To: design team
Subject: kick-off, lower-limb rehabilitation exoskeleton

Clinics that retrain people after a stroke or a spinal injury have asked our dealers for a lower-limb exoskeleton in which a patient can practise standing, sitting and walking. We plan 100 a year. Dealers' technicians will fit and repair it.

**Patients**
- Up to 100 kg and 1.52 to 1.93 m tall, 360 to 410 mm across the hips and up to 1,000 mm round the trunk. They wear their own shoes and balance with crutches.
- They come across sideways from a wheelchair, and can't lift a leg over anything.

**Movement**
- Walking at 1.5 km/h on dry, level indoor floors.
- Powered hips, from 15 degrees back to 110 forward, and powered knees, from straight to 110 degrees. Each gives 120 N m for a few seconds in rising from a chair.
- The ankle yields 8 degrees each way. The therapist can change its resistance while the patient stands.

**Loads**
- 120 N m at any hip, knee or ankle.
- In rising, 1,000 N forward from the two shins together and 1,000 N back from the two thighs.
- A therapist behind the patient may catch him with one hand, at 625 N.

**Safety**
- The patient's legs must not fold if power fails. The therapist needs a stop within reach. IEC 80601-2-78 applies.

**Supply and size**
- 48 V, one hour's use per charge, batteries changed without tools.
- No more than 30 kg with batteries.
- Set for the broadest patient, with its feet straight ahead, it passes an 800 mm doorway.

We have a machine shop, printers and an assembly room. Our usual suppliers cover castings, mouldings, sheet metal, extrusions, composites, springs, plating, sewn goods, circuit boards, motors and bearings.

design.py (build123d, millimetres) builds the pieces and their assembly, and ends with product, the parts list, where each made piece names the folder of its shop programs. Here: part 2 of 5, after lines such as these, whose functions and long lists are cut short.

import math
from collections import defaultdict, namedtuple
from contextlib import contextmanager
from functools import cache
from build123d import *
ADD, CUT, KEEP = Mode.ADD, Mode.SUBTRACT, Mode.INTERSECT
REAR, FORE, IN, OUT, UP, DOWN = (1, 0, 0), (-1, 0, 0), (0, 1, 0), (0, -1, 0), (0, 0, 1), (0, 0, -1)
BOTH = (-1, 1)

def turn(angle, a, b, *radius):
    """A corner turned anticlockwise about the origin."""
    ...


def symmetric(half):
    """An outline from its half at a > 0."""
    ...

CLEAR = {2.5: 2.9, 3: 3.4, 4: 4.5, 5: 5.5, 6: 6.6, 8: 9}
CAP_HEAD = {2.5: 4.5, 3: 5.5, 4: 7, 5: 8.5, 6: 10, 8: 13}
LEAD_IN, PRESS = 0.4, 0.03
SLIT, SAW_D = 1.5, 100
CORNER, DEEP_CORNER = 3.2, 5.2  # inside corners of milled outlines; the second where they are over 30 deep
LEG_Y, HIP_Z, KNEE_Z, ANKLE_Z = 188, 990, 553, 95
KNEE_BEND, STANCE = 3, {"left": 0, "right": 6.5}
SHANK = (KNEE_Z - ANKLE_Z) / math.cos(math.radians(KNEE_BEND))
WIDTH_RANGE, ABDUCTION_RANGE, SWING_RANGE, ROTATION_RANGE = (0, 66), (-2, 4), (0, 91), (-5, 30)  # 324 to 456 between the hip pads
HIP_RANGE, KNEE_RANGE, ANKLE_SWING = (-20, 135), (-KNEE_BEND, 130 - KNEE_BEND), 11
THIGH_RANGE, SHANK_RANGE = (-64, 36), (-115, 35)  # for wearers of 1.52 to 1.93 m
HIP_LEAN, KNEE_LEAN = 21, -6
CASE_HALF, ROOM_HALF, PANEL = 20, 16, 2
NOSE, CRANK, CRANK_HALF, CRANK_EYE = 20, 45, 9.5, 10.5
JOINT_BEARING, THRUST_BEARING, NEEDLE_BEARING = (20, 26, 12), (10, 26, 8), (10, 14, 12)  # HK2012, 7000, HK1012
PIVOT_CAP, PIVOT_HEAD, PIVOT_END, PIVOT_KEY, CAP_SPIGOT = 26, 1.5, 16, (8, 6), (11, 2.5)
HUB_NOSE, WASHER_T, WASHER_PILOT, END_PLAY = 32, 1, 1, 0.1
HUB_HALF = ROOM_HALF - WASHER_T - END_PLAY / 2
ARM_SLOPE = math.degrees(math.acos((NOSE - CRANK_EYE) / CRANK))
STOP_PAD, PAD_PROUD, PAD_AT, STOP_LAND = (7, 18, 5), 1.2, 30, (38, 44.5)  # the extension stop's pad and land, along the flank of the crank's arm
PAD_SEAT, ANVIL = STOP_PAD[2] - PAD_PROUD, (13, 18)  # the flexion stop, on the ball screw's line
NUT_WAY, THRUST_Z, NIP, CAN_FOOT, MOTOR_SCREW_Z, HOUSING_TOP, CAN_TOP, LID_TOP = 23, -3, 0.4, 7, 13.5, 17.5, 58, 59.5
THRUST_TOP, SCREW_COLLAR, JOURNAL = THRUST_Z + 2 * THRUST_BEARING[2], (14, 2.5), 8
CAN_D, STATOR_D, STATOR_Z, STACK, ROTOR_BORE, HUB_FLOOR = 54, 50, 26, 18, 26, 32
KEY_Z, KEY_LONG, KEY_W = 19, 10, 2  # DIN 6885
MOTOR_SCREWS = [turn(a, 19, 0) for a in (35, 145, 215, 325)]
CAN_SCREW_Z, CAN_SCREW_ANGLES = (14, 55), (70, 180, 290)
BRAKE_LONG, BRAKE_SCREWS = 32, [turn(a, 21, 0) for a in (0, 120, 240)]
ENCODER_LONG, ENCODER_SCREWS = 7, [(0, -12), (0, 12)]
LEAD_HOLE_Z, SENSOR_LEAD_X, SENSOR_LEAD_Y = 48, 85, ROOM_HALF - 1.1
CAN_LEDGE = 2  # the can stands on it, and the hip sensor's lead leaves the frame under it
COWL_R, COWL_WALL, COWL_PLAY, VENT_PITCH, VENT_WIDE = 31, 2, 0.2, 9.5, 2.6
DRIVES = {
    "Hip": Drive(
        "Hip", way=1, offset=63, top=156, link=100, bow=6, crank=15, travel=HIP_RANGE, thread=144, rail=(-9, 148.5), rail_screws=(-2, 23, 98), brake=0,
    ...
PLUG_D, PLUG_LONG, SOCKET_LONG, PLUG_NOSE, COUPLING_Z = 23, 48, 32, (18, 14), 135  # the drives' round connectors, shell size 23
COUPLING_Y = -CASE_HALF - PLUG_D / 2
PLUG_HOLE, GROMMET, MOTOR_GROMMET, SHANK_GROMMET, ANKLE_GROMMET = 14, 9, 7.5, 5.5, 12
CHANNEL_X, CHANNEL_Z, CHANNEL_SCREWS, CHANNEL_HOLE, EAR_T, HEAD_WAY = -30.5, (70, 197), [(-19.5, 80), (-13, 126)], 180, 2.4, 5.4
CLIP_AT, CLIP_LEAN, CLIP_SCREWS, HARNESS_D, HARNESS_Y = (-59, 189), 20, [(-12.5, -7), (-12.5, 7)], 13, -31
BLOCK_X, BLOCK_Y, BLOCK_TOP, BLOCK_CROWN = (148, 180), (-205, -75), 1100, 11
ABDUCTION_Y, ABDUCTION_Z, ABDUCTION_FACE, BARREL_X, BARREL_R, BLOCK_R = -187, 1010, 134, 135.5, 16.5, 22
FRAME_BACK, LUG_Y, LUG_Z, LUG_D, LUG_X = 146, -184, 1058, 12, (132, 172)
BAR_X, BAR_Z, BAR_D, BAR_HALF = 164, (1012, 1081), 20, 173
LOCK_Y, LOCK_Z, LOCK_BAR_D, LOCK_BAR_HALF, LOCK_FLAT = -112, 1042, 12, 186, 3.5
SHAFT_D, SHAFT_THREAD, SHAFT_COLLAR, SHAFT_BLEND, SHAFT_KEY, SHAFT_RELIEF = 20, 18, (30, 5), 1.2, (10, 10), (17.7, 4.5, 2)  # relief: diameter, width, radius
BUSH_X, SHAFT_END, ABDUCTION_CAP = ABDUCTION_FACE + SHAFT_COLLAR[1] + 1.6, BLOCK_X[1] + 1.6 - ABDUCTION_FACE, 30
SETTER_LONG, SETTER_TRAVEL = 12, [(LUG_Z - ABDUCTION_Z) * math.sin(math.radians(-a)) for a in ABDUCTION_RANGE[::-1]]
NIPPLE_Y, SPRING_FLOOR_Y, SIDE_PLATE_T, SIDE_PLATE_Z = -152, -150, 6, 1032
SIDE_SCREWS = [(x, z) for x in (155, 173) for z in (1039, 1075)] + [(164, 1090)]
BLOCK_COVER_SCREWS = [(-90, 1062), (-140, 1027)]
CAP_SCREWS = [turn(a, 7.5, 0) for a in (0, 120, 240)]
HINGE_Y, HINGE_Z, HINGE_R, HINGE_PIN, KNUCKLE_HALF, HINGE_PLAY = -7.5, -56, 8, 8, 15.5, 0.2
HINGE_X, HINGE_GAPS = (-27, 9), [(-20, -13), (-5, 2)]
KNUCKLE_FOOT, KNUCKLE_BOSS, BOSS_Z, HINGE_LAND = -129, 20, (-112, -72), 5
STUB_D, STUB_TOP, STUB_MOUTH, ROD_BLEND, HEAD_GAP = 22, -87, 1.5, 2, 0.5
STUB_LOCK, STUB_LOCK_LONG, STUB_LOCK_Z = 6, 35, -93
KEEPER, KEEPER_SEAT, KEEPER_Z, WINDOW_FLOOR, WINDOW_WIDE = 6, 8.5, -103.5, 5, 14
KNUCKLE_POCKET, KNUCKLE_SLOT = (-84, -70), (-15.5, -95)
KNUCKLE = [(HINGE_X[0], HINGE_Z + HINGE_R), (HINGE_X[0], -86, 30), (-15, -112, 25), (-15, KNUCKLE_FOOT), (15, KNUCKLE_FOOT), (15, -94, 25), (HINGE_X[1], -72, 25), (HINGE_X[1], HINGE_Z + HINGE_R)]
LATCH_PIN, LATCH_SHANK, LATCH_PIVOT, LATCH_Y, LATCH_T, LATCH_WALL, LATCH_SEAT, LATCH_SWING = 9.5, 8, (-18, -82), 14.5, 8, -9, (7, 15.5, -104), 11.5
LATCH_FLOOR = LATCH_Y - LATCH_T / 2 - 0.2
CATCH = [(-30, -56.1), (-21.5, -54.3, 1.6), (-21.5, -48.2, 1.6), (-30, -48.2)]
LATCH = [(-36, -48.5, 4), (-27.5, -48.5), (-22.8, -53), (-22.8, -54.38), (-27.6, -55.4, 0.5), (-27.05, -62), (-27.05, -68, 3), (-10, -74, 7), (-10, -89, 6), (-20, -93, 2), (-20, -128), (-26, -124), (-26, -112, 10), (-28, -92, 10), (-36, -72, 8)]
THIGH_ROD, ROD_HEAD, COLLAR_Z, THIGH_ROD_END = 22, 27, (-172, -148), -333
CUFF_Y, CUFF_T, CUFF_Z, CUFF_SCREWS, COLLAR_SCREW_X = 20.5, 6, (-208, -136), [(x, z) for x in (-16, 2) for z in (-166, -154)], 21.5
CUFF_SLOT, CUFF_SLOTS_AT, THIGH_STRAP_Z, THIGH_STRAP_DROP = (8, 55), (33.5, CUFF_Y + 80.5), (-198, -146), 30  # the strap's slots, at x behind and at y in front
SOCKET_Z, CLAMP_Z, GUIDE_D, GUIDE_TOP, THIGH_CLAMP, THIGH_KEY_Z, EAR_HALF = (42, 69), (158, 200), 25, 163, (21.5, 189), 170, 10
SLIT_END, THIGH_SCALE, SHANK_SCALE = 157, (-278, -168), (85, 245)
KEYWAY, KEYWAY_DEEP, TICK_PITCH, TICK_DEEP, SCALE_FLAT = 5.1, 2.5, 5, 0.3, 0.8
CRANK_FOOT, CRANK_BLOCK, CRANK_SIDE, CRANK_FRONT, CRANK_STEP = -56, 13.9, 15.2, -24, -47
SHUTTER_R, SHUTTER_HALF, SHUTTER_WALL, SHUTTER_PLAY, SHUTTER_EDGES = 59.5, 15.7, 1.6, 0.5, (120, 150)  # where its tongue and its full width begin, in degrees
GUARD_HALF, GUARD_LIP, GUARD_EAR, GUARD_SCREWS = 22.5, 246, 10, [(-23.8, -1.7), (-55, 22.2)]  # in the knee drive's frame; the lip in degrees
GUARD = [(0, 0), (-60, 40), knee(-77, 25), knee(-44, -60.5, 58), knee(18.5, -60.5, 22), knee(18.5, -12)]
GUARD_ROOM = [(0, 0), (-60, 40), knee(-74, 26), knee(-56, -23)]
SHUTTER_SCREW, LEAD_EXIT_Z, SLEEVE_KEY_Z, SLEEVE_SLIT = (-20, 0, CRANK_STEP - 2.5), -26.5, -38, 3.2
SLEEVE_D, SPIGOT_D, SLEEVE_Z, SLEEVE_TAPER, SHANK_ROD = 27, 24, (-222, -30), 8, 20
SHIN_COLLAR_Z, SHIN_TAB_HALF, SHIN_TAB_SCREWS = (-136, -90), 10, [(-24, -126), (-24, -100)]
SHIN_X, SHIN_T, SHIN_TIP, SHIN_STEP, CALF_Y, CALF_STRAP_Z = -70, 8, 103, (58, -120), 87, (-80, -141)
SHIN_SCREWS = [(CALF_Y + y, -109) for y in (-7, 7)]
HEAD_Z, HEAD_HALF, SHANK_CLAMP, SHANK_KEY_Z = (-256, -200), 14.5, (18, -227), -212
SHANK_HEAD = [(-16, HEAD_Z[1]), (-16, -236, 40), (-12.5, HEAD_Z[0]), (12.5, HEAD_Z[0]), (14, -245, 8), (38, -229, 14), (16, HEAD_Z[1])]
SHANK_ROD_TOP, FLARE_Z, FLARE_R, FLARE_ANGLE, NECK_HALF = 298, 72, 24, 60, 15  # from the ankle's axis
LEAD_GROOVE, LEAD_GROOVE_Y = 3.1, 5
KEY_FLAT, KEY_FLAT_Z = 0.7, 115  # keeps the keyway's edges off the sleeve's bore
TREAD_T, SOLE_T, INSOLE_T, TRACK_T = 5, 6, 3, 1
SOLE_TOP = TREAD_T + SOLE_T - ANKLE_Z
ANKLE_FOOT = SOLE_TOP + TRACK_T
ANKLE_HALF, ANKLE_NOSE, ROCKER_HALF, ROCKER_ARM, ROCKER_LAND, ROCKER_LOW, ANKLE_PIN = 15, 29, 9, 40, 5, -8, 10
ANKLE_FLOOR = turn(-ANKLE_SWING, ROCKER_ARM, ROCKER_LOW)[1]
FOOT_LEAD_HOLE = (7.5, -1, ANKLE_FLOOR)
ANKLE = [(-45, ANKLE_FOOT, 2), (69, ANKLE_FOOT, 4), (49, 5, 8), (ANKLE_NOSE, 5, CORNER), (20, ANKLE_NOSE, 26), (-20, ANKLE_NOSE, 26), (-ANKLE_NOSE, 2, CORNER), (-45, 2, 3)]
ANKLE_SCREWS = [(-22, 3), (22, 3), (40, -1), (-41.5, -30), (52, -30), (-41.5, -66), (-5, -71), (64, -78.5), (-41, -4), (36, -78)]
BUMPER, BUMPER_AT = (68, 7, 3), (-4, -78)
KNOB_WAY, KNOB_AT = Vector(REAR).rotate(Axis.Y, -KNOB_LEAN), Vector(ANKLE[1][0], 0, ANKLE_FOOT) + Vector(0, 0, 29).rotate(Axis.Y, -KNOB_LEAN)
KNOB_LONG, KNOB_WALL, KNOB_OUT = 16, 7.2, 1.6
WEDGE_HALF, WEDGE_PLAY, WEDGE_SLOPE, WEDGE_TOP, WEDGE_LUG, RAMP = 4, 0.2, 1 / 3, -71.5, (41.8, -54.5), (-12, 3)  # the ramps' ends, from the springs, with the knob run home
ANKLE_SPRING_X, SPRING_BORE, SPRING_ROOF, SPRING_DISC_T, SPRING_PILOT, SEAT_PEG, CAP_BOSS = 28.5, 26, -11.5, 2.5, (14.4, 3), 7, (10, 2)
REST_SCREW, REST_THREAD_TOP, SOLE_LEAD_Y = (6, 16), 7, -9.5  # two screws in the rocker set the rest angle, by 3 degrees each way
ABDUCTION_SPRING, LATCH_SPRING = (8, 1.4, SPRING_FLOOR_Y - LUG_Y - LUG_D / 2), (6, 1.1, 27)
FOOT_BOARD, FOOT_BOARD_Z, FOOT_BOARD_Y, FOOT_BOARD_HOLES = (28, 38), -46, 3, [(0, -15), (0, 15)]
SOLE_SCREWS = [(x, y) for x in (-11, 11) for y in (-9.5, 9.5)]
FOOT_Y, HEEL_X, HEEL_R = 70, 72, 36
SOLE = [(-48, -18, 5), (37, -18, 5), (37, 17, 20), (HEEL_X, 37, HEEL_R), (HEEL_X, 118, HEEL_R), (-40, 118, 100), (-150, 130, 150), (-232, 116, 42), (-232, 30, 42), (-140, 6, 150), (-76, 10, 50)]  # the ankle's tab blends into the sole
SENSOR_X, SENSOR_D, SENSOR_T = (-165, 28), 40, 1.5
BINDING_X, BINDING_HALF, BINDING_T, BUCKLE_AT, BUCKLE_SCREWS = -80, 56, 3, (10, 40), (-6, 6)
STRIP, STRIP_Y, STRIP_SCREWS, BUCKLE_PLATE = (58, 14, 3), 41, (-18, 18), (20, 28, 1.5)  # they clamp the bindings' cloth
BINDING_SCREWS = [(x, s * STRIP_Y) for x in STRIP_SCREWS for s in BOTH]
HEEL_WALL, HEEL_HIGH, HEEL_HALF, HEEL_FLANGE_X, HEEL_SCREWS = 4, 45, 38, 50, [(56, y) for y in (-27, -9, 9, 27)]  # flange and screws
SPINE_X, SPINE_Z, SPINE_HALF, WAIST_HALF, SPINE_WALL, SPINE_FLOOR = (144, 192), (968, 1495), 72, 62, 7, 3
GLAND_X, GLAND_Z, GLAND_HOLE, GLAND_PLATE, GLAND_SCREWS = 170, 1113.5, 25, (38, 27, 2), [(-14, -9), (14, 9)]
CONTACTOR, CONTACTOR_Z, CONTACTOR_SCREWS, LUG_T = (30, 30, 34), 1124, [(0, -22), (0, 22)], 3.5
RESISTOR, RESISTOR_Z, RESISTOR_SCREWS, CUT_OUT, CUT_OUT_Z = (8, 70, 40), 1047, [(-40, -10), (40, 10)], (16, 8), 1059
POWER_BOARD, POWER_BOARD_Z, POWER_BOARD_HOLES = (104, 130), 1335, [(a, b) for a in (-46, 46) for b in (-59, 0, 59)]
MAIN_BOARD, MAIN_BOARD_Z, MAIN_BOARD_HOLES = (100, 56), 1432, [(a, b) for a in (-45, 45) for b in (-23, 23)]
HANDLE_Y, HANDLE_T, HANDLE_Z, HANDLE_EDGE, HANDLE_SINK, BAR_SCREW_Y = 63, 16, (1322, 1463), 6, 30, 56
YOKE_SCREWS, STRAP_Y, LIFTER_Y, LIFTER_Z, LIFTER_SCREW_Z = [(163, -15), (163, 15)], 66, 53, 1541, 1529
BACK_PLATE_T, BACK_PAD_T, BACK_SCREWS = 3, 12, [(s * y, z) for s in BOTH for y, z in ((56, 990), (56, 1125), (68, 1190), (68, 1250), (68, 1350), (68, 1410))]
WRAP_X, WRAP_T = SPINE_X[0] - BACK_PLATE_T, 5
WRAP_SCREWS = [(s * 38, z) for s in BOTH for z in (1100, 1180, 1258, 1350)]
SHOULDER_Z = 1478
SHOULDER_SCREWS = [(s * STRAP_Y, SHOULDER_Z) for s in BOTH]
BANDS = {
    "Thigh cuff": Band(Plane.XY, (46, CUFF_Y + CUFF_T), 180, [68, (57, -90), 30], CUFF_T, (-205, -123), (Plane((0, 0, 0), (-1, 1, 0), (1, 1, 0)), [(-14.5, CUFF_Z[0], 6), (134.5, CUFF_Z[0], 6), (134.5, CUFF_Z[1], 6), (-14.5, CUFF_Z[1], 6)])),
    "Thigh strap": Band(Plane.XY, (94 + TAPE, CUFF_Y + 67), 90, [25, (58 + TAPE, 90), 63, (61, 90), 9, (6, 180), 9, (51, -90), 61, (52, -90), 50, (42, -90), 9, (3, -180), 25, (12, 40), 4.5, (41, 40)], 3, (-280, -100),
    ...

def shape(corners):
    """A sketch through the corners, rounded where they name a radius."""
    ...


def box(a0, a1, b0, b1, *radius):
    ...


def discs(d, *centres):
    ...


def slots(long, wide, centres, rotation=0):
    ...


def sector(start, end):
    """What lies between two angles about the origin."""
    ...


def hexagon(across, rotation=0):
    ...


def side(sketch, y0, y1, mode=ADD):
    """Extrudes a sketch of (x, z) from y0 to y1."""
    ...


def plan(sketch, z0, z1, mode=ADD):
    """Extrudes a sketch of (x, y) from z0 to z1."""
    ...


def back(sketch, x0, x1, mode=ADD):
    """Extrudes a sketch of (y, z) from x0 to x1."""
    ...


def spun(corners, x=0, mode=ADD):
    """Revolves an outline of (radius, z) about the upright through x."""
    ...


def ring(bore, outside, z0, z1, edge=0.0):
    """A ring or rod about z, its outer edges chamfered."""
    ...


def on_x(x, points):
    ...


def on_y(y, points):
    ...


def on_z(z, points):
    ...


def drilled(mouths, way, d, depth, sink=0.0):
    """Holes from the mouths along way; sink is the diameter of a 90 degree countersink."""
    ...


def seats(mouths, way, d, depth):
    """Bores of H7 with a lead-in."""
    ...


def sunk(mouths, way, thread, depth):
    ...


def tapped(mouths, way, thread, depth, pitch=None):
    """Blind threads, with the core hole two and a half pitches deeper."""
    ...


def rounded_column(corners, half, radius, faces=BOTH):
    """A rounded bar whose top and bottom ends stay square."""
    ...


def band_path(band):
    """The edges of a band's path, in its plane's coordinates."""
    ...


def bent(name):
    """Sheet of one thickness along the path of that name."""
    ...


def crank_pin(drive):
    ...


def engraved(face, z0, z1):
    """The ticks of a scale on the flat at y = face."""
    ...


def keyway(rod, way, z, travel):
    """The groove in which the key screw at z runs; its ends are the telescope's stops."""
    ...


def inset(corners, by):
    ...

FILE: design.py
def crank_arm(pin):
    """Hub and arm, tapering to the eye. At full extension its flank lands on the frame."""
    angle = math.degrees(math.atan2(pin[1], pin[0]))
    hub = [turn(angle + s * ARM_SLOPE, NOSE, 0) for s in BOTH]
    eye = [(pin[0] + x * CRANK_EYE / NOSE, pin[1] + z * CRANK_EYE / NOSE) for x, z in hub]
    for sketch in (discs(2 * NOSE), shape(hub + eye[::-1]), discs(2 * CRANK_EYE, pin)):
        side(sketch, -CRANK_HALF, CRANK_HALF)
    side(discs(2 * NOSE - 2), -HUB_HALF, 0)
    side(discs(HUB_NOSE), 0, HUB_HALF)


def crank_bores(pin):
    """One bore takes both joint bearings, one from each side."""
    for s in BOTH:
        seats([(0, s * HUB_HALF, 0)], (0, -s, 0), JOINT_BEARING[1] - PRESS, 2 * HUB_HALF)
    seats(on_y(-CRANK_HALF, [pin]), IN, NEEDLE_BEARING[1] - PRESS, 2 * CRANK_HALF)


def hinge_section(way):
    """Across the swing-out hinge: the outboard corner of the lugs is round about the pin."""
    end, far = HINGE_Z + way * HINGE_R, HINGE_Z - way * 100
    return shape([(-KNUCKLE_HALF, far), (-KNUCKLE_HALF, end, HINGE_R), (KNUCKLE_HALF, end), (KNUCKLE_HALF, far)])


@cache
def make_hip_crank_left():
    pin, (front, rear), low = turn(-HIP_LEAN, *crank_pin(DRIVES["Hip"])), HINGE_X, HINGE_Z - HINGE_R
    with BuildPart() as crank:
        crank_arm(pin)
        side(shape([(-19, 4), (front, -38), (front, low), (rear, low), (rear, -26, 12), (40, -12), (30, 0)]), -CRANK_HALF, CRANK_HALF)
        side(box(front, rear, low, -38), -KNUCKLE_HALF, KNUCKLE_HALF)
        back(hinge_section(-1), -60, 60, KEEP)
        for x0, x1 in HINGE_GAPS:
            side(box(x0, x1, low, HINGE_Z + HINGE_R + HINGE_PLAY), -KNUCKLE_HALF, KNUCKLE_HALF, CUT)
        side(shape(CATCH), LATCH_FLOOR, KNUCKLE_HALF, CUT)
        crank_bores(pin)
        seats([(rear, HINGE_Y, HINGE_Z)], FORE, HINGE_PIN - PRESS, rear - front)
    return crank.part


@cache
def make_knee_crank_left():
    pin, front, rear = turn(-KNEE_LEAN - KNEE_BEND, *crank_pin(DRIVES["Knee"])), CRANK_FRONT, CRANK_SIDE
    with BuildPart() as crank:
        crank_arm(pin)
        side(shape([(-36, 20), (front, -12, 30), (front, -30), (rear, -30), (rear, -16, 6), (19, -6), (0, 0)]), -CRANK_HALF, CRANK_HALF)
        side(shape([(front, -22, 2), (front, CRANK_STEP, 1), (-rear, CRANK_STEP, 1.6), (-rear, CRANK_FOOT, 2), (rear, CRANK_FOOT, 2), (rear, -22, 2)]), -CRANK_BLOCK, CRANK_BLOCK)
        crank_bores(pin)
        seats([(0, 0, CRANK_FOOT)], UP, SPIGOT_D, SLEEVE_Z[1] - CRANK_FOOT)
        drilled([(0, 0, SLEEVE_Z[1])], UP, 12, 7)
        drilled([(rear, 0, LEAD_EXIT_Z)], FORE, SHANK_GROMMET, 12)  # the foot's lead
        drilled([(front, 0, SLEEVE_KEY_Z)], REAR, 5, 14)  # a screw keys the sleeve
        tapped(on_z(CRANK_STEP, [SHUTTER_SCREW[:2]]), UP, 3, 6.5)
    return crank.part


@cache
def make_knee_guard():
    """Screwed by its ears on both cheeks of the fork, it houses the crank's whole swing. Its lip runs out flat on the shutter, so that a finger is pushed off and not caught."""
    drive, bore, half = DRIVES["Knee"], SHUTTER_R + SHUTTER_PLAY, SHUTTER_HALF + SHUTTER_PLAY
    with BuildPart() as guard:
        side(shape(GUARD), -GUARD_HALF, GUARD_HALF)
        for cheek in (inset(drive.outline, -COWL_PLAY), discs(2 * (NOSE + COWL_PLAY))):
            side(cheek, -GUARD_HALF, GUARD_HALF, CUT)
        for room in (discs(2 * bore), shape(GUARD_ROOM), sector(GUARD_LIP, 360)):
            side(room, -half, half, CUT)
        for s in BOTH:
            side(slots(GUARD_EAR + 5, GUARD_EAR, [(x - 1.5, z - 2) for x, z in GUARD_SCREWS], 53), *sorted((s * CASE_HALF, s * GUARD_HALF)))
        drilled(on_y(-GUARD_HALF, GUARD_SCREWS), IN, CLEAR[2.5], 2 * GUARD_HALF)
    return guard.part


@cache
def make_knee_shutter():
    """A smooth drum about the knee's axis. It turns with the shank inside the guard, and keeps the shank's slot shut over the whole range."""
    (tongue, edge), inner, half = SHUTTER_EDGES, 2 * (SHUTTER_R - SHUTTER_WALL), SHUTTER_HALF - SHUTTER_WALL
    with BuildPart() as shutter:
        side(discs(2 * SHUTTER_R) & sector(edge, 330), -SHUTTER_HALF, SHUTTER_HALF)
        side(discs(2 * SHUTTER_R) & sector(tongue, edge + 1), -ANVIL[1] / 2, ANVIL[1] / 2)  # between the links
        side(discs(inner) - box(-40, -CRANK_SIDE - 0.3, -70, CRANK_STEP, 2), -half, half, CUT)
        side(box(-CRANK_SIDE - 0.3, 70, -70, 0), -half, half, CUT)
        for way_on in (box(CRANK_SIDE, 70, -70, 0), slots(100, 2 * NOSE - 1, [(50.5 - NOSE, 0)])):
            side(way_on, -SHUTTER_HALF, SHUTTER_HALF, CUT)
        drilled([SHUTTER_SCREW], UP, CLEAR[3], 4)
        drilled([SHUTTER_SCREW], DOWN, 6.2, 12)
    return shutter.part


@cache
def make_pivot_shaft():
    """Runs through both cheeks of the fork and is the needles' race; the cap draws the lid against its shoulder. Its head is the round cap on the joint's outer face."""
    end = 0.2 - 2 * CASE_HALF
    with BuildPart() as shaft:
        ring(0, PIVOT_END - 0.01, end, 1, 0.3)
        ring(0, JOINT_BEARING[0] - 0.01, -CASE_HALF - ROOM_HALF, 1, 0.3)
        ring(0, PIVOT_CAP, 0, PIVOT_HEAD, 0.4)
        drilled([(0, 0, PIVOT_HEAD)], DOWN, PIVOT_KEY[0] + 0.1, 18, 10)
        plan(hexagon(PIVOT_KEY[0]), PIVOT_HEAD - PIVOT_KEY[1], PIVOT_HEAD, CUT)
        drilled([(0, 0, end)], UP, *CAP_SPIGOT)
        tapped([(0, 0, end)], UP, 5, 12)
    return shaft.part


@cache
def make_pivot_cap():
    with BuildPart() as cap:
        ring(0, CAP_SPIGOT[0] - 0.1, -CAP_SPIGOT[1], 1, 0.3)
        ring(0, PIVOT_CAP, 0, PIVOT_HEAD, 0.4)
        sunk([(0, 0, PIVOT_HEAD)], DOWN, 5, 5)
    return cap.part


@cache
def make_pivot_washer():
    """Bonded on each end of the crank's hub and centred in its bore: takes the side thrust and keeps the needles' grease in."""
    with BuildPart() as washer:
        ring(JOINT_BEARING[0] + 0.3, JOINT_BEARING[1] - 0.1, -WASHER_PILOT, WASHER_T, 0.3)
        ring(JOINT_BEARING[0] + 0.3, HUB_NOSE - 1, 0, WASHER_T, 0.2)
    return washer.part


@cache
def make_bearing_housing():
    """A cup over the thrust bearings. It stands clear of the frame, so that its screws clamp the outer rings."""
    with BuildPart() as housing:
        ring(21, CAN_D, CAN_FOOT - CAN_LEDGE, CAN_FOOT, 0.3)
        ring(21, STATOR_D, NIP, HOUSING_TOP, 0.5)
        seats([(0, 0, NIP)], UP, THRUST_BEARING[1], THRUST_TOP - NIP)
        drilled(on_z(HOUSING_TOP, MOTOR_SCREWS), DOWN, CLEAR[4], HOUSING_TOP)
        drilled(on_z(HOUSING_TOP, MOTOR_SCREWS), DOWN, 8, HOUSING_TOP - MOTOR_SCREW_Z)
        for angle in CAN_SCREW_ANGLES:
            tapped(on_z(CAN_SCREW_Z[0], [turn(angle, STATOR_D / 2, 0)]), (*turn(angle, -1, 0), 0), 2.5, 5)
    return housing.part


@cache
def make_motor_can():
    """A tube with the stator bonded in. It lifts off the bearing housing and lays that one's screws free."""
    with BuildPart() as can:
        ring(STATOR_D - 2, CAN_D, CAN_FOOT, CAN_TOP, 0.5)
        seats([(0, 0, CAN_FOOT)], UP, STATOR_D + 0.05, HOUSING_TOP + 0.5 - CAN_FOOT)
        seats([(0, 0, CAN_TOP)], DOWN, STATOR_D + 0.05, CAN_TOP - STATOR_Z)
        for angle in CAN_SCREW_ANGLES:
            drilled([(*turn(angle, CAN_D / 2, 0), z) for z in CAN_SCREW_Z], (*turn(angle, -1, 0), 0), CLEAR[2.5], 4)
        for s in BOTH:  # the leads leave on the side of the harness
            drilled([(s * CAN_D / 2, 0, LEAD_HOLE_Z)], (-s, 0, 0), MOTOR_GROMMET, 4)
    return can.part


@cache
def make_motor_lid():
    with BuildPart() as lid:
        ring(10, STATOR_D, CAN_TOP - 6, CAN_TOP + 1, 0.5)
        ring(10, CAN_D, CAN_TOP, LID_TOP, 0.4)
        drilled(on_z(LID_TOP, BRAKE_SCREWS), DOWN, 3, 8)
        drilled(on_z(LID_TOP, ENCODER_SCREWS), DOWN, 2.5, 8)
        for angle in CAN_SCREW_ANGLES:
            tapped(on_z(CAN_SCREW_Z[1], [turn(angle, STATOR_D / 2, 0)]), (*turn(angle, -1, 0), 0), 2.5, 5)
    return lid.part


@cache
def make_rotor_hub():
    """Keyed on the ball screw's journal; the locknut preloads the thrust bearings through it."""
    nose, top, bore = THRUST_TOP, STATOR_Z + STACK + 2, JOURNAL
    with BuildPart() as hub:
        ring(bore, SCREW_COLLAR[0], nose, STATOR_Z, 0.3)
        ring(bore, ROTOR_BORE + 3, STATOR_Z - 4, STATOR_Z - 2, 0.3)
        ring(bore, ROTOR_BORE - 0.04, STATOR_Z - 3, top, 0.5)
        seats([(0, 0, top)], DOWN, 21, top - HUB_FLOOR)
        plan(box(0, bore / 2 + 1, -KEY_W / 2, KEY_W / 2), nose, HUB_FLOOR, CUT)
    return hub.part


@cache
def make_stop_pad():
    """90 Shore A. Bonded in the frame, it cushions the last two degrees before each stop."""
    long, wide, thick = STOP_PAD
    with BuildPart() as pad:
        plan(box(-long / 2, long / 2, -wide / 2, wide / 2, 1), 0, thick)
    return pad.part


@cache
def make_harness_cover_left():
    """Half-round cover on the knee frame, in which the leg harness plugs in. Its seat shuts the mated connector in and takes any pull on the loop."""
    (low, high), plug, socket = CHANNEL_Z, COUPLING_Z - PLUG_LONG, COUPLING_Z + SOCKET_LONG + 0.3
    front, crown = CHANNEL_X - PLUG_D / 2 - 2, COUPLING_Y - PLUG_D / 2 - 2
    with BuildPart() as cover:
        plan(shape([(front, -CASE_HALF), (front, crown, 13), (-16.5, crown, 13), (-15, -CASE_HALF)]), low, high)
        chamfer([e for e in cover.edges().group_by(Axis.Z)[-1] if e.center().Y < -CASE_HALF - 1], 2)
        side(shape([(front, socket + 1), (front + 3, socket + 8), (front + 3, high), (front, high)]), crown, -CASE_HALF, CUT)  # passes the clip
        side(discs(8, CHANNEL_SCREWS[1]), -CASE_HALF - EAR_T, -CASE_HALF)
        for d, ends in ((HARNESS_D + 0.5, (low, high - 3)), (PLUG_D + 0.3, (plug, socket))):
            plan(slots(20 + d, d, [(CHANNEL_X, COUPLING_Y + 10)], 90), *ends, CUT)
        drilled(on_y(-CASE_HALF, CHANNEL_SCREWS), OUT, CLEAR[2.5], EAR_T)
        side(slots(2 * HEAD_WAY, HEAD_WAY, [(x + HEAD_WAY / 2, z) for x, z in CHANNEL_SCREWS]), crown, -CASE_HALF - EAR_T, CUT)  # for the screws' heads, open to the rear flank
        drilled([(CHANNEL_X, -27, high)], DOWN, 7.5, 4)
    return cover.part


@cache
def make_harness_clip():
    """A saddle, open toward the frame, that is laid over the harness and leads it past the knee cowl."""
    foot, outside = -HARNESS_Y - CASE_HALF, HARNESS_D + 6
    with BuildPart() as clip:
        plan(slots(outside + 20, outside, [(10, 0)]) & box(-outside, foot - COWL_WALL - 0.7, -outside, outside), -15, 15)
        back(box(-outside / 2, 0, -10, 10), 0, foot)
        back(box(CLIP_SCREWS[0][0] - 3, 0, -10, 10, 3), foot - EAR_T, foot)
        plan(slots(HARNESS_D + 21, HARNESS_D + 1, [(10, 0)]), -15, 15, CUT)
        drilled(on_x(0, CLIP_SCREWS), REAR, CLEAR[2.5], foot)
    return clip.part


# ================================================================ pelvis
def block_outline(less=0.0, outboard=0.0):
    """The hip block from behind; less shrinks it all round, outboard on that side too."""
    y0, y1, low = BLOCK_Y[0] + less + outboard, BLOCK_Y[1] - less, ABDUCTION_Z - BLOCK_R + less
    return shape([(y0, low, BLOCK_R - less), (y1, low + 4, 12 - less), (y1, BLOCK_TOP - less, 9 - less), (y0, BLOCK_TOP - less, 9 - less)])


@cache
def make_hip_block_left():
    front, rear = BLOCK_X
    plate = BLOCK_Y[0] + SIDE_PLATE_T
    stop = LUG_Y + LUG_D / 2 - SETTER_TRAVEL[0]
    deep = BAR_HALF + BLOCK_Y[1] - WIDTH_RANGE[0] + 1
    with BuildPart() as block:
        back(block_outline(), front, rear)
        back(discs(2 * BARREL_R, (ABDUCTION_Y, ABDUCTION_Z)), BARREL_X, front)
        back(box(plate - 20, plate, SIDE_PLATE_Z - 5.5, BLOCK_TOP + 10, 5.5), front, rear, CUT)
        back(slots(20, LUG_D + 1, [(stop - 10, LUG_Z)]), front, LUG_X[1] + 1, CUT)
        drilled([(BARREL_X, ABDUCTION_Y, ABDUCTION_Z)], REAR, SHAFT_COLLAR[0] + 0.5, BUSH_X - BARREL_X)
        seats([(BUSH_X, ABDUCTION_Y, ABDUCTION_Z)], REAR, 23, rear - BUSH_X)
        seats([(BAR_X, BLOCK_Y[1], z) for z in BAR_Z], OUT, BAR_D, deep)
        drilled([(BAR_X, BLOCK_Y[1], LOCK_Z)], OUT, LOCK_BAR_D + 0.1, deep + LOCK_BAR_HALF - BAR_HALF)
        drilled([(BAR_X, plate, LUG_Z)], IN, 8.5, SPRING_FLOOR_Y - plate)
        drilled([(BAR_X, plate, LUG_Z)], IN, 10, 15)
        drilled([(rear, LOCK_Y, LOCK_Z)], FORE, 8, rear - BAR_X)
        drilled([(rear, NIPPLE_Y, BAR_Z[1])], FORE, 6, rear - BAR_X)
        tapped(on_y(plate, SIDE_SCREWS), IN, 4, 9)
        drilled(on_x(front, BLOCK_COVER_SCREWS), REAR, CLEAR[3], rear - front)
        drilled(on_x(front, BLOCK_COVER_SCREWS), REAR, 13, rear - front - 3)
    return block.part

@cache
def make_block_cover_left():
    """The crowned back of the hip block."""
    rear = BLOCK_X[1]
    crown = [(BLOCK_CROWN * math.sin(a) / math.sin(1.2), 10 * (1 - math.cos(a)), 70 * (1 - math.cos(a))) for a in (0.15 * k for k in range(9))]  # height, inset, more inset outboard
    with BuildPart() as hollow:
        loft([(Plane.YZ.offset(rear + x) * block_outline(less, more)).face() for x, less, more in ((0, 3, 2), (7, 5, 24))])
        back(box(BLOCK_Y[0] - 20, ABDUCTION_Y + 18.5, ABDUCTION_Z - 50, ABDUCTION_Z + 34.5, 16), rear, rear + 20, CUT)
    with BuildPart() as cover:
        loft([(Plane.YZ.offset(rear + x) * block_outline(less, more)).face() for x, less, more in crown])
        add(hollow.part, mode=CUT)
        back(discs(9, *BLOCK_COVER_SCREWS), rear, rear + 7.5)
        back(discs(ABDUCTION_CAP + 2, (ABDUCTION_Y, ABDUCTION_Z)), rear, rear + 20, CUT)
        back(slots(ABDUCTION_CAP + 16, ABDUCTION_CAP - 2, [(ABDUCTION_Y, ABDUCTION_Z + 9)], 90), rear + 1.6, rear + 20, CUT)  # the scallop over the cap
        back(slots(40, 13, [(NIPPLE_Y, BAR_Z[1] + 13)], 90), rear, rear + 20, CUT)
        back(discs(14, (LOCK_Y, LOCK_Z)), rear, rear + 20, CUT)
        drilled(on_x(rear, BLOCK_COVER_SCREWS), REAR, 2.3, 8)
    return cover.part


@cache
def make_side_plate():
    with BuildPart() as plate:
        plan(box(SIDE_PLATE_Z - LUG_Z, BLOCK_TOP - 1 - LUG_Z, BLOCK_X[0] - BAR_X, BLOCK_X[1] - BAR_X, 3), 0, SIDE_PLATE_T)
        ring(0, 15, 0, SIDE_PLATE_T + 1.5)
        drilled([(0, 0, SIDE_PLATE_T + 1.5)], DOWN, 7, SIDE_PLATE_T + 1.5, 9)
        drilled([(0, 0, 0)], UP, 10.5, BLOCK_Y[0] + SIDE_PLATE_T - LUG_Y + LUG_D / 2 + SETTER_LONG + SETTER_TRAVEL[1])  # its floor keeps the abduction screw in
        holes = [(z - LUG_Z, x - BAR_X, SIDE_PLATE_T) for x, z in SIDE_SCREWS]
        drilled(holes, DOWN, CLEAR[4], SIDE_PLATE_T)
        drilled(holes, DOWN, 8, 4)
    return plate.part


@cache
def make_width_bar():
    with BuildPart() as bar:
        ring(0, BAR_D - 0.04, -BAR_HALF, BAR_HALF, 1)
    return bar.part


@cache
def make_lock_bar():
    """The width lock screws bear on its two flats, whose ends stop the blocks."""
    with BuildPart() as bar:
        ring(0, LOCK_BAR_D, -LOCK_BAR_HALF, LOCK_BAR_HALF)
        for s in BOTH:
            ends = (s * (WIDTH_RANGE[0] - LOCK_Y - 4), s * (WIDTH_RANGE[1] - LOCK_Y + 4))
            side(box(LOCK_FLAT, LOCK_BAR_D, *ends), -LOCK_BAR_D, LOCK_BAR_D, CUT)
    return bar.part


@cache
def make_abduction_shaft():
    """Screwed into the hip frame (M20 x 1.5) by its hexagon socket, to 140 N m: the 45 kN keep its collar shut up to 250 N m of bending."""
    r, journal, (collar, thick), (neck, wide, radius), (key, deep) = SHAFT_D / 2, SHAFT_D / 2 - 0.02, SHAFT_COLLAR, SHAFT_RELIEF, SHAFT_KEY
    with BuildPart() as shaft:
        spun([(0, -SHAFT_THREAD), (r - 1, -SHAFT_THREAD), (r, 1 - SHAFT_THREAD), (r, -radius), (collar / 2, -radius), (collar / 2, thick), (journal, thick, SHAFT_BLEND), (journal, SHAFT_END - 0.4), (journal - 0.4, SHAFT_END), (0, SHAFT_END)])
        spun([(neck / 2, 0, radius), (neck / 2, -wide, radius), (collar / 2, -wide), (collar / 2, 0)], mode=CUT)
        drilled([(0, 0, SHAFT_END)], DOWN, key + 0.1, deep + 3)
        plan(hexagon(key, 30), SHAFT_END - deep, SHAFT_END, CUT)
        tapped(on_z(SHAFT_END, CAP_SCREWS), DOWN, 3, 7)
    return shaft.part


@cache
def make_abduction_cap():
    with BuildPart() as cap:
        ring(0, ABDUCTION_CAP, 0, 4, 0.6)
        sunk(on_z(4, CAP_SCREWS), DOWN, 3, 4)
    return cap.part


# ================================================================ thigh
@cache
def make_knuckle_left():
    """Hinged under the hip crank, so that the leg swings out for the transfer from a chair; the thigh rod turns in it and bears on its bore's floor."""
    land, head = HINGE_Z - HINGE_R, CAP_HEAD[KEEPER] / 2
    edges = [HINGE_X[0] - 1, *(x + s * 0.1 for gap in HINGE_GAPS for x, s in zip(gap, (1, -1))), HINGE_X[1] + 1]
    with BuildPart() as knuckle:
        add(rounded_column(KNUCKLE, KNUCKLE_HALF, 4, [-1]))
        back(hinge_section(1), -60, 60, KEEP)
        side(shape(KNUCKLE) & box(-40, 40, *BOSS_Z), KNUCKLE_HALF, KNUCKLE_BOSS)
        for x0, x1 in zip(edges[::2], edges[1::2]):  # shut, the crank's lugs stand on the lands
            side(box(x0, x1, land - HINGE_PLAY, 0), -KNUCKLE_HALF, HINGE_LAND, CUT)
            side(box(x0, x1, land, 0), HINGE_LAND, KNUCKLE_HALF, CUT)
        side(shape([(-40, -66), (LATCH_WALL, -66, 4), (LATCH_WALL, -140), (-40, -140)]), LATCH_FLOOR, KNUCKLE_BOSS, CUT)
        back(box(-10, 10, *KNUCKLE_POCKET, 4), -2, 20, CUT)
        side(slots(13, 3.2, [KNUCKLE_SLOT], 90), -KNUCKLE_HALF, 3 - KNUCKLE_HALF, CUT)
        for s, angle in zip(BOTH, ROTATION_RANGE):  # the keeper's head hangs in this window, whose flanks stop the rotation
            window = box(s * head, s * (head - WINDOW_WIDE), KEEPER_Z - head - 0.1, KEEPER_Z + head + 0.1, CORNER)
            extrude(Rot(0, 0, angle) * (Plane.YZ.offset(WINDOW_FLOOR) * window), 20, dir=(*turn(angle, 1, 0), 0), mode=CUT)
        drilled([(HINGE_X[1], HINGE_Y, HINGE_Z)], FORE, HINGE_PIN + 0.03, 40)
        drilled([(0, 0, KNUCKLE_FOOT)], UP, STUB_D, STUB_TOP - KNUCKLE_FOOT, STUB_D + 2 * STUB_MOUTH)
        drilled([(0, -KNUCKLE_HALF, STUB_LOCK_Z)], IN, STUB_LOCK, KNUCKLE_HALF)
        sunk([(0, KNUCKLE_BOSS, STUB_LOCK_Z)], OUT, STUB_LOCK, KNUCKLE_BOSS)
        seats(on_y(LATCH_FLOOR, [LATCH_PIVOT]), OUT, LATCH_SHANK, 30)
        drilled([LATCH_SEAT], FORE, LATCH_SPRING[0] + 0.4, LATCH_SEAT[0] - LATCH_WALL)
    return knuckle.part


@cache
def make_latch():
    """Its spring asks 15 N of the thumb to start it, and 30 N to clear the catch."""
    with BuildPart() as latch:
        side(shape(LATCH), -LATCH_T / 2, LATCH_T / 2)
        side(discs(13, (-26, -129)), -LATCH_T / 2, LATCH_T / 2)
        drilled(on_y(-LATCH_T / 2, [LATCH_PIVOT]), IN, LATCH_PIN, LATCH_T)
    return latch.part


@cache
def make_latch_pin():
    with BuildPart() as pin:
        ring(0, LATCH_SHANK + PRESS, -28, 1, 0.4)
        ring(0, LATCH_PIN - 0.04, -LATCH_T - 0.4, 1)
        ring(0, LATCH_PIN + 3, 0, 1.5, 0.4)
    return pin.part


@cache
def make_thigh_rod():
    """Its full diameter runs on into the knuckle; both cross holes lie near the top, where the bending has died away."""
    stub, rod, head, (low, high) = STUB_D / 2 - 0.02, THIGH_ROD / 2 - 0.02, ROD_HEAD / 2, (COLLAR_Z[1] + ROD_BLEND, KNUCKLE_FOOT - HEAD_GAP)
    with BuildPart() as column:
        spun([(0, THIGH_ROD_END), (rod - 1, THIGH_ROD_END), (rod, THIGH_ROD_END + 1), (rod, low, ROD_BLEND), (head, low), (head, high), (stub, high, ROD_BLEND), (stub, STUB_TOP - 0.6), (stub - 0.6, STUB_TOP), (0, STUB_TOP)])
        keyway(THIGH_ROD, 1, KNEE_Z - HIP_Z + THIGH_KEY_Z, (-THIGH_RANGE[1], -THIGH_RANGE[0]))
        for s in BOTH:
            flat = s * (THIGH_ROD / 2 - SCALE_FLAT)
            back(box(flat, s * THIGH_ROD, *THIGH_SCALE), -THIGH_ROD, THIGH_ROD, CUT)
            engraved(flat, *THIGH_SCALE)
        drilled([(0, -STUB_D / 2, STUB_LOCK_Z)], IN, STUB_LOCK + 0.03, STUB_D)
        drilled([(KEEPER_SEAT, 0, KEEPER_Z)], REAR, CAP_HEAD[KEEPER] + 0.2, STUB_D)
        tapped([(KEEPER_SEAT, 0, KEEPER_Z)], FORE, KEEPER, 9.5)
    return column.part


@cache
def make_cuff_collar_left():
    middle = sum(COLLAR_Z) / 2
    with BuildPart() as collar:
        plan(shape([(-22, CUFF_Y, 1), (-22, 2, 6), (-12, -15, 12), (9, -15, 10), (15, -7, CORNER), (28, -7, 1), (28, 9, 1), (13, 9, CORNER), (8, CUFF_Y, 1)]), *COLLAR_Z)
        seats([(0, 0, COLLAR_Z[1])], DOWN, THIGH_ROD, COLLAR_Z[1] - COLLAR_Z[0])
        plan(box(0, 30, -SLIT / 2, SLIT / 2), *COLLAR_Z, CUT)
        drilled([(COLLAR_SCREW_X, -7, middle)], IN, 6, 16)
        drilled([(COLLAR_SCREW_X, -7, middle)], IN, CLEAR[6], 7)
        tapped(on_y(CUFF_Y, CUFF_SCREWS[:2]), OUT, 4, 8.2)
        drilled(on_y(CUFF_Y, CUFF_SCREWS[2:]), OUT, 4, 12)
    return collar.part


# ================================================================ shank
@cache
def make_thigh_guide():
    """The tube between socket and clamp, in which the thigh rod slides."""
    with BuildPart() as tube:
        ring(THIGH_ROD, GUIDE_D - 0.05, SOCKET_Z[0], GUIDE_TOP, 0.4)
    return tube.part


@cache
def make_shank_sleeve():
    """It bottoms in the knee crank, and tapers into it without a notch."""
    bore, outside = SHANK_ROD / 2, (SLEEVE_D - 0.03) / 2
    with BuildPart() as tube:
        ring(SHANK_ROD, SPIGOT_D + PRESS, CRANK_FOOT - SLEEVE_TAPER, SLEEVE_Z[1], 0.5)
        ring(SHANK_ROD, SPIGOT_D - 0.03, SLEEVE_Z[0], HEAD_Z[1] + 1, 0.5)
        spun([(bore, HEAD_Z[1]), (outside, HEAD_Z[1]), (outside, CRANK_FOOT - SLEEVE_TAPER), ((SPIGOT_D + PRESS) / 2, CRANK_FOOT), (bore, CRANK_FOOT)])
        drilled([(-SLEEVE_D / 2, 0, z) for z in (SHANK_KEY_Z, SLEEVE_KEY_Z)], REAR, KEYWAY, 6)
        back(slots(40, SLEEVE_SLIT, [(0, SLEEVE_Z[0])], 90), 0, SLEEVE_D, CUT)  # lets the clamp close
    return tube.part


@cache
def make_shin_bracket_left():
    """A slit collar on the sleeve and, in one with it, the arm that carries the shin shell."""
    (low, top), ear, front, (step_y, step_z) = SHIN_COLLAR_Z, SHIN_TAB_HALF, SHIN_X - SHIN_T, SHIN_STEP
    flank = [(-15, ear, 5.5), (-9, 15.8, 10), (15.8, 15.8, 15.5)]
    arm = [(-42, -ear, 6), (front, 42, 30), (front, SHIN_TIP, 3), (SHIN_X, SHIN_TIP, 1), (SHIN_X, 46, 12), (-44, ear, 12)]
    with BuildPart() as bracket:
        plan(shape(flank + [(x, -y, r) for x, y, r in flank[::-1]] + arm), low, top)
        back(shape([(step_y, low), (step_y + 22, step_z, 20), (SHIN_TIP, step_z), (SHIN_TIP, low)]), front, SHIN_X, CUT)
        seats([(0, 0, top)], DOWN, SLEEVE_D, top - low)
        plan(box(front, 0, -SLIT / 2, SLIT / 2), low, top, CUT)
        drilled(on_y(-ear, SHIN_TAB_SCREWS), IN, 5, 2 * ear)
        drilled(on_y(-ear, SHIN_TAB_SCREWS), IN, CLEAR[5], ear)
        drilled(on_x(SHIN_X, SHIN_SCREWS), FORE, CLEAR[4], SHIN_T)
    return bracket.part


@cache
def make_shank_clamp_left():
    x, z = SHANK_CLAMP
    with BuildPart() as head:
        add(rounded_column(SHANK_HEAD, HEAD_HALF, 10))
        seats([(0, 0, HEAD_Z[1])], DOWN, SPIGOT_D, HEAD_Z[1] - SLEEVE_Z[0])
        seats([(0, 0, HEAD_Z[0])], UP, SHANK_ROD, SLEEVE_Z[0] - HEAD_Z[0])
        plan(box(0, 40, -SLIT / 2, SLIT / 2), *HEAD_Z, CUT)
        drilled([(x, -HEAD_HALF, z)], IN, 6, 2 * HEAD_HALF)
        drilled([(x, -HEAD_HALF, z)], IN, CLEAR[6], HEAD_HALF)
        drilled([(x, -HEAD_HALF, z)], IN, 11.5, 6)
        drilled([(-16, 0, SHANK_KEY_Z)], REAR, 5, 6)
    return head.part


@cache
def make_shank_rod_left():
    """Rod and ankle rocker in one piece; z from the ankle's axis. The rocker's arms carry the two rest screws and end in flat lands, the ankle's stops."""
    def level(corners):
        return [turn(-KNEE_BEND, *corner) for corner in corners]

    rod, tip = SHANK_ROD - 0.04, ROCKER_ARM + ROCKER_LAND
    under = [(13, ROCKER_LOW, CORNER), (ROCKER_ARM, ROCKER_LOW), (tip, ROCKER_LOW + ROCKER_LAND * math.tan(math.radians(ANKLE_SWING)))]
    rocker = [(-18, 13, 12), (-tip, 2, 4), *symmetric(under)[3:], (0, -15, 12), *under, (tip, 3, 4), (25, 14, 5), (36, 28, 3), (27, 38, 3)]
    with BuildPart() as column:
        side(shape(level(rocker) + [(NECK_HALF, 28, 5), (NECK_HALF, SHANK_ROD_TOP), (-NECK_HALF, SHANK_ROD_TOP), (-NECK_HALF, 34, 30)]), -ROCKER_HALF, ROCKER_HALF)
        for s in BOTH:
            flank = Plane.XY.offset(FLARE_Z) * (box(s * 3, s * (rod / 2 + FLARE_R - 1), -ROCKER_HALF, ROCKER_HALF) - discs(rod))
            extrude(flank, SHANK_ROD_TOP - FLARE_Z, dir=UP, mode=CUT)
            revolve(flank, Axis((s * (rod / 2 + FLARE_R), 0, FLARE_Z), (0, -s, 0)), FLARE_ANGLE, mode=CUT)
        keyway(SHANK_ROD, -1, SHANK + SHANK_KEY_Z, SHANK_RANGE)
        side(shape([(-SHANK_ROD, KEY_FLAT_Z), (KEY_FLAT - rod / 2, KEY_FLAT_Z, 9), (KEY_FLAT - rod / 2, SHANK_ROD_TOP), (-SHANK_ROD, SHANK_ROD_TOP)]), -ROCKER_HALF, ROCKER_HALF, CUT)
        engraved(-ROCKER_HALF, *SHANK_SCALE)
        seats([(0, -ROCKER_HALF, 0)], IN, ANKLE_PIN + 2, 2 * ROCKER_HALF)
        for d, z in ((REST_SCREW[0], ROCKER_LOW), (CLEAR[REST_SCREW[0]], REST_THREAD_TOP)):  # a key reaches the rest screws from above, while the wearer stands
            drilled(on_y(0, level([(s * ANKLE_SPRING_X, z) for s in BOTH])), on_y(0, level([(0, 1)]))[0], d, 35)
        # the foot's lead is pressed into a groove on the inboard face, in the neutral plane, which passes behind the pivot
        half = LEAD_GROOVE / 2
        side(shape([(-half, SHANK_ROD_TOP), (-half, 24, 14), (10, 9, 10), (10, -20), (14, -20), (14, 10.5, 14), (half, 26, 10), (half, SHANK_ROD_TOP)]), LEAD_GROOVE_Y, ROCKER_HALF, CUT)
    return column.part


# ================================================================ ankle and foot
def under_knob(deep, z, *radius):
    """A corner that lies so deep under the housing's sloping back."""
    return (KNOB_AT.X - (deep + (z - KNOB_AT.Z) * KNOB_WAY.Z) / KNOB_WAY.X, z, *radius)


@cache
def make_ankle_housing_left():
    (wide, high), (lug, top), way = FOOT_BOARD, WEDGE_LUG, WEDGE_HALF + WEDGE_PLAY
    springs = [(s * ANKLE_SPRING_X, 0) for s in BOTH]
    posts = [(x, FOOT_BOARD_Z + z) for x, z in FOOT_BOARD_HOLES]
    with BuildPart() as housing:
        side(shape(ANKLE), -ANKLE_HALF, ANKLE_HALF)
        side(box(-60, 70, ANKLE_FLOOR, 40), -ROCKER_HALF - 0.2, ROCKER_HALF + 0.2, CUT)  # its floor stops the rocker
        side(box(-wide / 2 - 0.4, wide / 2 + 0.4, FOOT_BOARD_Z - high / 2 - 3, FOOT_BOARD_Z + high / 2 + 3, CORNER), -ANKLE_HALF, FOOT_BOARD_Y + 3, CUT)
        seats([(0, -ANKLE_HALF, 0)], IN, ANKLE_PIN - PRESS, 2 * ANKLE_HALF)
        drilled(on_z(ANKLE_FOOT, springs), UP, SPRING_BORE, SPRING_ROOF - ANKLE_FOOT)  # their roofs, in the cheeks, keep the caps in
        side(box(-ANKLE_SPRING_X, lug, ANKLE_FOOT, WEDGE_TOP + WEDGE_PLAY), -way, way, CUT)
        side(shape([(lug - 2, ANKLE_FOOT), under_knob(KNOB_WALL, ANKLE_FOOT), under_knob(KNOB_WALL, top + 5, CORNER), (lug - 8, top + 5, CORNER)]), -ANKLE_HALF, way, CUT)
        tapped(on_z(ANKLE_FOOT, SOLE_SCREWS), UP, 5, 11)
        tapped(on_y(-ANKLE_HALF, ANKLE_SCREWS[:-1]), IN, 2.5, 6)
        drilled(on_y(-ANKLE_HALF, ANKLE_SCREWS[-1:]), IN, 2.5, 8)
        tapped(on_y(FOOT_BOARD_Y + 3, posts), IN, 2.5, 6)
        drilled([KNOB_AT + KNOB_WAY], -KNOB_WAY, 5, KNOB_WALL + 2)
        drilled([FOOT_LEAD_HOLE], DOWN, ANKLE_GROMMET, 14)  # the lead from the shank passes with its plug on
        drilled([(0, SOLE_LEAD_Y, ANKLE_FOOT)], UP, 4.2, 18)  # leads from the sole
    return housing.part


@cache
def make_ankle_cover():
    with BuildPart() as cover:
        side(shape(ANKLE), -1, 1)
        drilled(on_y(-1, ANKLE_SCREWS), IN, CLEAR[2.5], 2)
    return cover.part


@cache
def make_ankle_bumper():
    long, wide, thick = BUMPER
    with BuildPart() as strip:
        plan(slots(long, wide, [(0, 0)]), 0, thick)
    return strip.part


@cache
def make_ankle_wedge():
    """Drawn with the knob run home. A ramp lies under each spring seat, and the knob's tip bears on the lug."""
    (lug, top), (toe, crest) = WEDGE_LUG, RAMP

    def on_ramp(s, x, *radius):
        return (s * ANKLE_SPRING_X + x, WEDGE_TOP + (x - crest) * WEDGE_SLOPE, *radius)

    with BuildPart() as wedge:
        side(shape([(toe - ANKLE_SPRING_X, ANKLE_FOOT, 1), under_knob(KNOB_LONG, ANKLE_FOOT, 1), under_knob(KNOB_LONG, top, 0.5), (lug, top, 1), (lug, WEDGE_TOP, CORNER),
                    on_ramp(1, crest), on_ramp(1, toe - 4.5, CORNER), (5, WEDGE_TOP), on_ramp(-1, crest), on_ramp(-1, toe)]), -WEDGE_HALF, WEDGE_HALF)
    return wedge.part


@cache
def make_wedge_track():
    """Shuts the housing from below; the wedge slides on it, greased."""
    with BuildPart() as track:
        side(box(ANKLE[0][0] + 1, ANKLE[1][0] - 4, -ANKLE_HALF, ANKLE_HALF, 1), -TRACK_T / 2, TRACK_T / 2)
        drilled(on_y(-TRACK_T / 2, SOLE_SCREWS), IN, CLEAR[5], TRACK_T)
        drilled([(0, -TRACK_T / 2, SOLE_LEAD_Y + 1.5)], IN, 6, TRACK_T)
    return track.part


def spring_disc():
    """The spring stands on z = 0, round the pilot."""
    ring(0, SPRING_BORE - 0.4, -SPRING_DISC_T, 0, 0.3)
    ring(0, SPRING_PILOT[0], -1, SPRING_PILOT[1], 0.5)


@cache
def make_spring_seat():
    """Its peg is cut to the wedge's slope."""
    with BuildPart() as seat:
        spring_disc()
        ring(0, 2 * WEDGE_HALF, -SEAT_PEG - 2, -1)
        side(shape([(x, x * WEDGE_SLOPE - SEAT_PEG) for x in (-9, 6)] + [(6, -SEAT_PEG - 3)]), -SPRING_BORE, SPRING_BORE, CUT)
    return seat.part


@cache
def make_spring_cap():
    with BuildPart() as cap:
        spring_disc()
        ring(0, CAP_BOSS[0], -SPRING_DISC_T - CAP_BOSS[1], -1, 0.3)
    return cap.part


@cache
def make_sole_plate_left():
    with BuildPart() as plate:
        plan(shape(SOLE), SOLE_TOP - SOLE_T, SOLE_TOP)
        plan(discs(SENSOR_D + 1, *[(x, FOOT_Y) for x in SENSOR_X]), SOLE_TOP - SENSOR_T, SOLE_TOP, CUT)
        plan(slots(SENSOR_X[1] - SENSOR_X[0] - 30, 4.2, [(sum(SENSOR_X) / 2, FOOT_Y)]), SOLE_TOP - SENSOR_T, SOLE_TOP, CUT)  # the sensors' leads
        plan(slots(FOOT_Y - SOLE_LEAD_Y + 2, 4.2, [(0, (FOOT_Y + SOLE_LEAD_Y) / 2)], 90), SOLE_TOP - SENSOR_T, SOLE_TOP, CUT)
        sunk(on_z(SOLE_TOP - SOLE_T, SOLE_SCREWS), UP, 5, SOLE_T)
        drilled([(BINDING_X + x, FOOT_Y + y, SOLE_TOP) for x, y in BINDING_SCREWS], DOWN, 4, SOLE_T)
        drilled([(x, FOOT_Y + y, SOLE_TOP) for x, y in HEEL_SCREWS], DOWN, 4, SOLE_T)
    return plate.part


@cache
def make_tread():
    with BuildPart() as tread:
        side(shape(SOLE), -TREAD_T / 2, TREAD_T / 2)
        side(box(-17, 17, -15.3, 15.3, 5.8), -TREAD_T, TREAD_T, CUT)  # for the sole's screws
    return tread.part


@cache
def make_toe_pad():
    with BuildPart() as pad:
        side(inset(SOLE, 2), -INSOLE_T / 2, INSOLE_T / 2)
        side(box(-250, BINDING_X - 32, -50, 200), -INSOLE_T, INSOLE_T, KEEP)
    return pad.part


@cache
def make_heel_pad():
    with BuildPart() as pad:
        plan(box(BINDING_X + 32, HEEL_FLANGE_X - 0.5, -45, 45, 5), 0, INSOLE_T)
    return pad.part


@cache
def make_heel_cup():
    """Wall and flange in one piece. The flange lies level with the heel pad; its screws stand 16 ahead of the sole's edge, over which a push would tip it."""
    def heel(more):
        half = 12 + HEEL_R + more
        return shape([(0, -half), (HEEL_X + more, -half, HEEL_R + more), (HEEL_X + more, half, HEEL_R + more), (0, half)])

    with BuildPart() as cup:
        back(shape(symmetric([(HEEL_HALF, 0), (HEEL_HALF, 8, 20), (27, HEEL_HIGH, 8)])), HEEL_FLANGE_X, HEEL_X + HEEL_WALL)
        plan(heel(HEEL_WALL), 0, HEEL_HIGH, KEEP)
        plan(heel(0), INSOLE_T, HEEL_HIGH, CUT)
        back(slots(22, 14, [(0, 24)], 90), HEEL_X, HEEL_X + HEEL_WALL, CUT)
        sunk(on_z(INSOLE_T, HEEL_SCREWS), DOWN, 4, INSOLE_T)
    return cup.part


@cache
def make_binding_strip():
    long, wide, thick = STRIP
    with BuildPart() as strip:
        plan(box(-long / 2, long / 2, -wide / 2, wide / 2, 3), 0, thick)
        sunk([(x, 0, thick) for x in STRIP_SCREWS], DOWN, 4, thick)
    return strip.part


@cache
def make_buckle_plate():
    wide, high, thick = BUCKLE_PLATE
    with BuildPart() as plate:
        plan(box(-wide / 2, wide / 2, -high / 2, high / 2, 4), 0, thick)
        drilled([(0, y, 0) for y in BUCKLE_SCREWS], UP, CLEAR[4], thick)
    return plate.part


# ================================================================ cuffs, straps and pads
@cache
def make_thigh_cuff_left():
    (wide, high), (x, y), front = CUFF_SLOT, CUFF_SLOTS_AT, (band_path(BANDS["Thigh cuff"])[-1] @ 1).X
    slot = Pos(0, sum(THIGH_STRAP_Z) / 2) * box(-wide / 2, wide / 2, -high / 2, high / 2, 1.5)
    with BuildPart() as cuff:
        bent("Thigh cuff")
        side(Pos(x, 0) * slot, CUFF_Y, CUFF_Y + CUFF_T, CUT)
        back(Pos(y, 0) * slot, front - CUFF_T, front, CUT)
        sunk(on_y(CUFF_Y + CUFF_T, CUFF_SCREWS), OUT, 4, CUFF_T)
    return cuff.part


@cache
def make_shin_shell():
    with BuildPart() as shell:
        bent("Shin shell")
        sunk([(SHIN_X + 3, y - CALF_Y, z) for y, z in SHIN_SCREWS], FORE, 4, 3)
    return shell.part


@cache
def make_shoe_binding():
    """From the sole's inboard edge over the instep; the ladder strap is sewn on its free end."""
    with BuildPart() as binding:
        bent("Shoe binding")
        drilled(on_z(0, BINDING_SCREWS), UP, CLEAR[4], BINDING_T)
    return binding.part


@cache
def make_binding_tab():
    """Carries the ratchet buckle on the sole's outboard edge; it has holes for either foot."""
    x, z = BUCKLE_AT
    with BuildPart() as tab:
        bent("Binding tab")
        drilled(on_z(0, BINDING_SCREWS), UP, CLEAR[4], BINDING_T)
        side(discs(CLEAR[4], *[(s * x, z + dz) for s in BOTH for dz in BUCKLE_SCREWS]), -BINDING_HALF, 0, CUT)
    return tab.part


def strap(name):
    with BuildPart() as band:
        bent(name)
    return band.part


@cache
def make_thigh_strap_left():
    """Its sewn eye hangs in the cuff's rear slot. It runs round the thigh, through the front slot and back, and the hook tape on its tail holds anywhere on its pile.
    The turn halves the pull, to 125 N on 60 cm2. Thighs of 430 to 690."""
    return strap("Thigh strap")


@cache
def make_shin_pad():
    return strap("Shin pad")


@cache
def make_calf_strap():
    return strap("Calf strap")


@cache
def make_torso_wrap():
    """Its flaps overlap by 260 on this wearer, and still by 50 on a trunk of 1120."""
    with BuildPart() as wrap:
        bent("Torso wrap")
        drilled(on_x(WRAP_X, WRAP_SCREWS), FORE, CLEAR[4], WRAP_T)
    return wrap.part


@cache
def make_torso_belt():
    return strap("Torso belt")


@cache
def make_seat_pad():
    with BuildPart() as pad:
        bent("Seat pad")
        drilled(on_x(WRAP_X, BACK_SCREWS), FORE, 8, BANDS["Seat pad"].thickness)  # the back plate's screws pass
    return pad.part


@cache
def make_shoulder_strap():
    with BuildPart() as shoulder:
        bent("Shoulder strap")
        drilled([(WRAP_X, 0, SHOULDER_Z)], FORE, CLEAR[4], WRAP_T)
    return shoulder.part


@cache
def make_chest_strap():
    """From the wrap up through the shoulder strap's ladder-lock: it takes in 60, lets out 100, and pulls right out to open."""
    return strap("Chest strap")

@cache
def make_lifter_strap():
    with BuildPart() as lifter:
        bent("Lifter strap")
        drilled([(SPINE_X[0], 0, LIFTER_SCREW_Z)], REAR, CLEAR[4], 6)
    return lifter.part


@cache
def make_hip_pad():
    with BuildPart() as pad:
        side(shape([(-26, -32, 26), (84, -26, 26), (84, 40, 26), (-26, 28, 26)]), -3, 3)
        side(discs(PIVOT_CAP + 2), -3, 3, CUT)
    return pad.part


@cache
def make_back_plate():
    with BuildPart() as plate:
        back(shape(symmetric([(72, 930, 15), (72, 1160, 30), (105, 1200, 30), (105, 1400, 60), (85, 1488, 20)])), SPINE_X[0] - BACK_PLATE_T, SPINE_X[0])
        sunk(on_x(SPINE_X[0] - BACK_PLATE_T, BACK_SCREWS), REAR, 3, BACK_PLATE_T)
        drilled(on_x(WRAP_X, WRAP_SCREWS + SHOULDER_SCREWS), REAR, CLEAR[4], BACK_PLATE_T)
        drilled([(WRAP_X, s * HANDLE_Y, z) for s in BOTH for z in HANDLE_Z], REAR, 11, BACK_PLATE_T)  # the handles' screws pass
    return plate.part


@cache
def make_back_pad():
    with BuildPart() as pad:
        back(box(-60, 60, 1075, 1375, 25), WRAP_X - WRAP_T - BACK_PAD_T, WRAP_X - WRAP_T)
        drilled(on_x(WRAP_X - WRAP_T, WRAP_SCREWS), FORE, 13, BACK_PAD_T)
    return pad.part


# ================================================================ back unit
def board_posts():
    return [(y, POWER_BOARD_Z + z) for y, z in POWER_BOARD_HOLES] + [(y, MAIN_BOARD_Z + z) for y, z in MAIN_BOARD_HOLES]


def gland_screws():
    return [(GLAND_X + x, GLAND_Z + z) for x, z in GLAND_SCREWS]


def switchgear_screws():
    return [(y, CONTACTOR_Z + z) for y, z in CONTACTOR_SCREWS] + [(y, RESISTOR_Z + z) for y, z in RESISTOR_SCREWS]
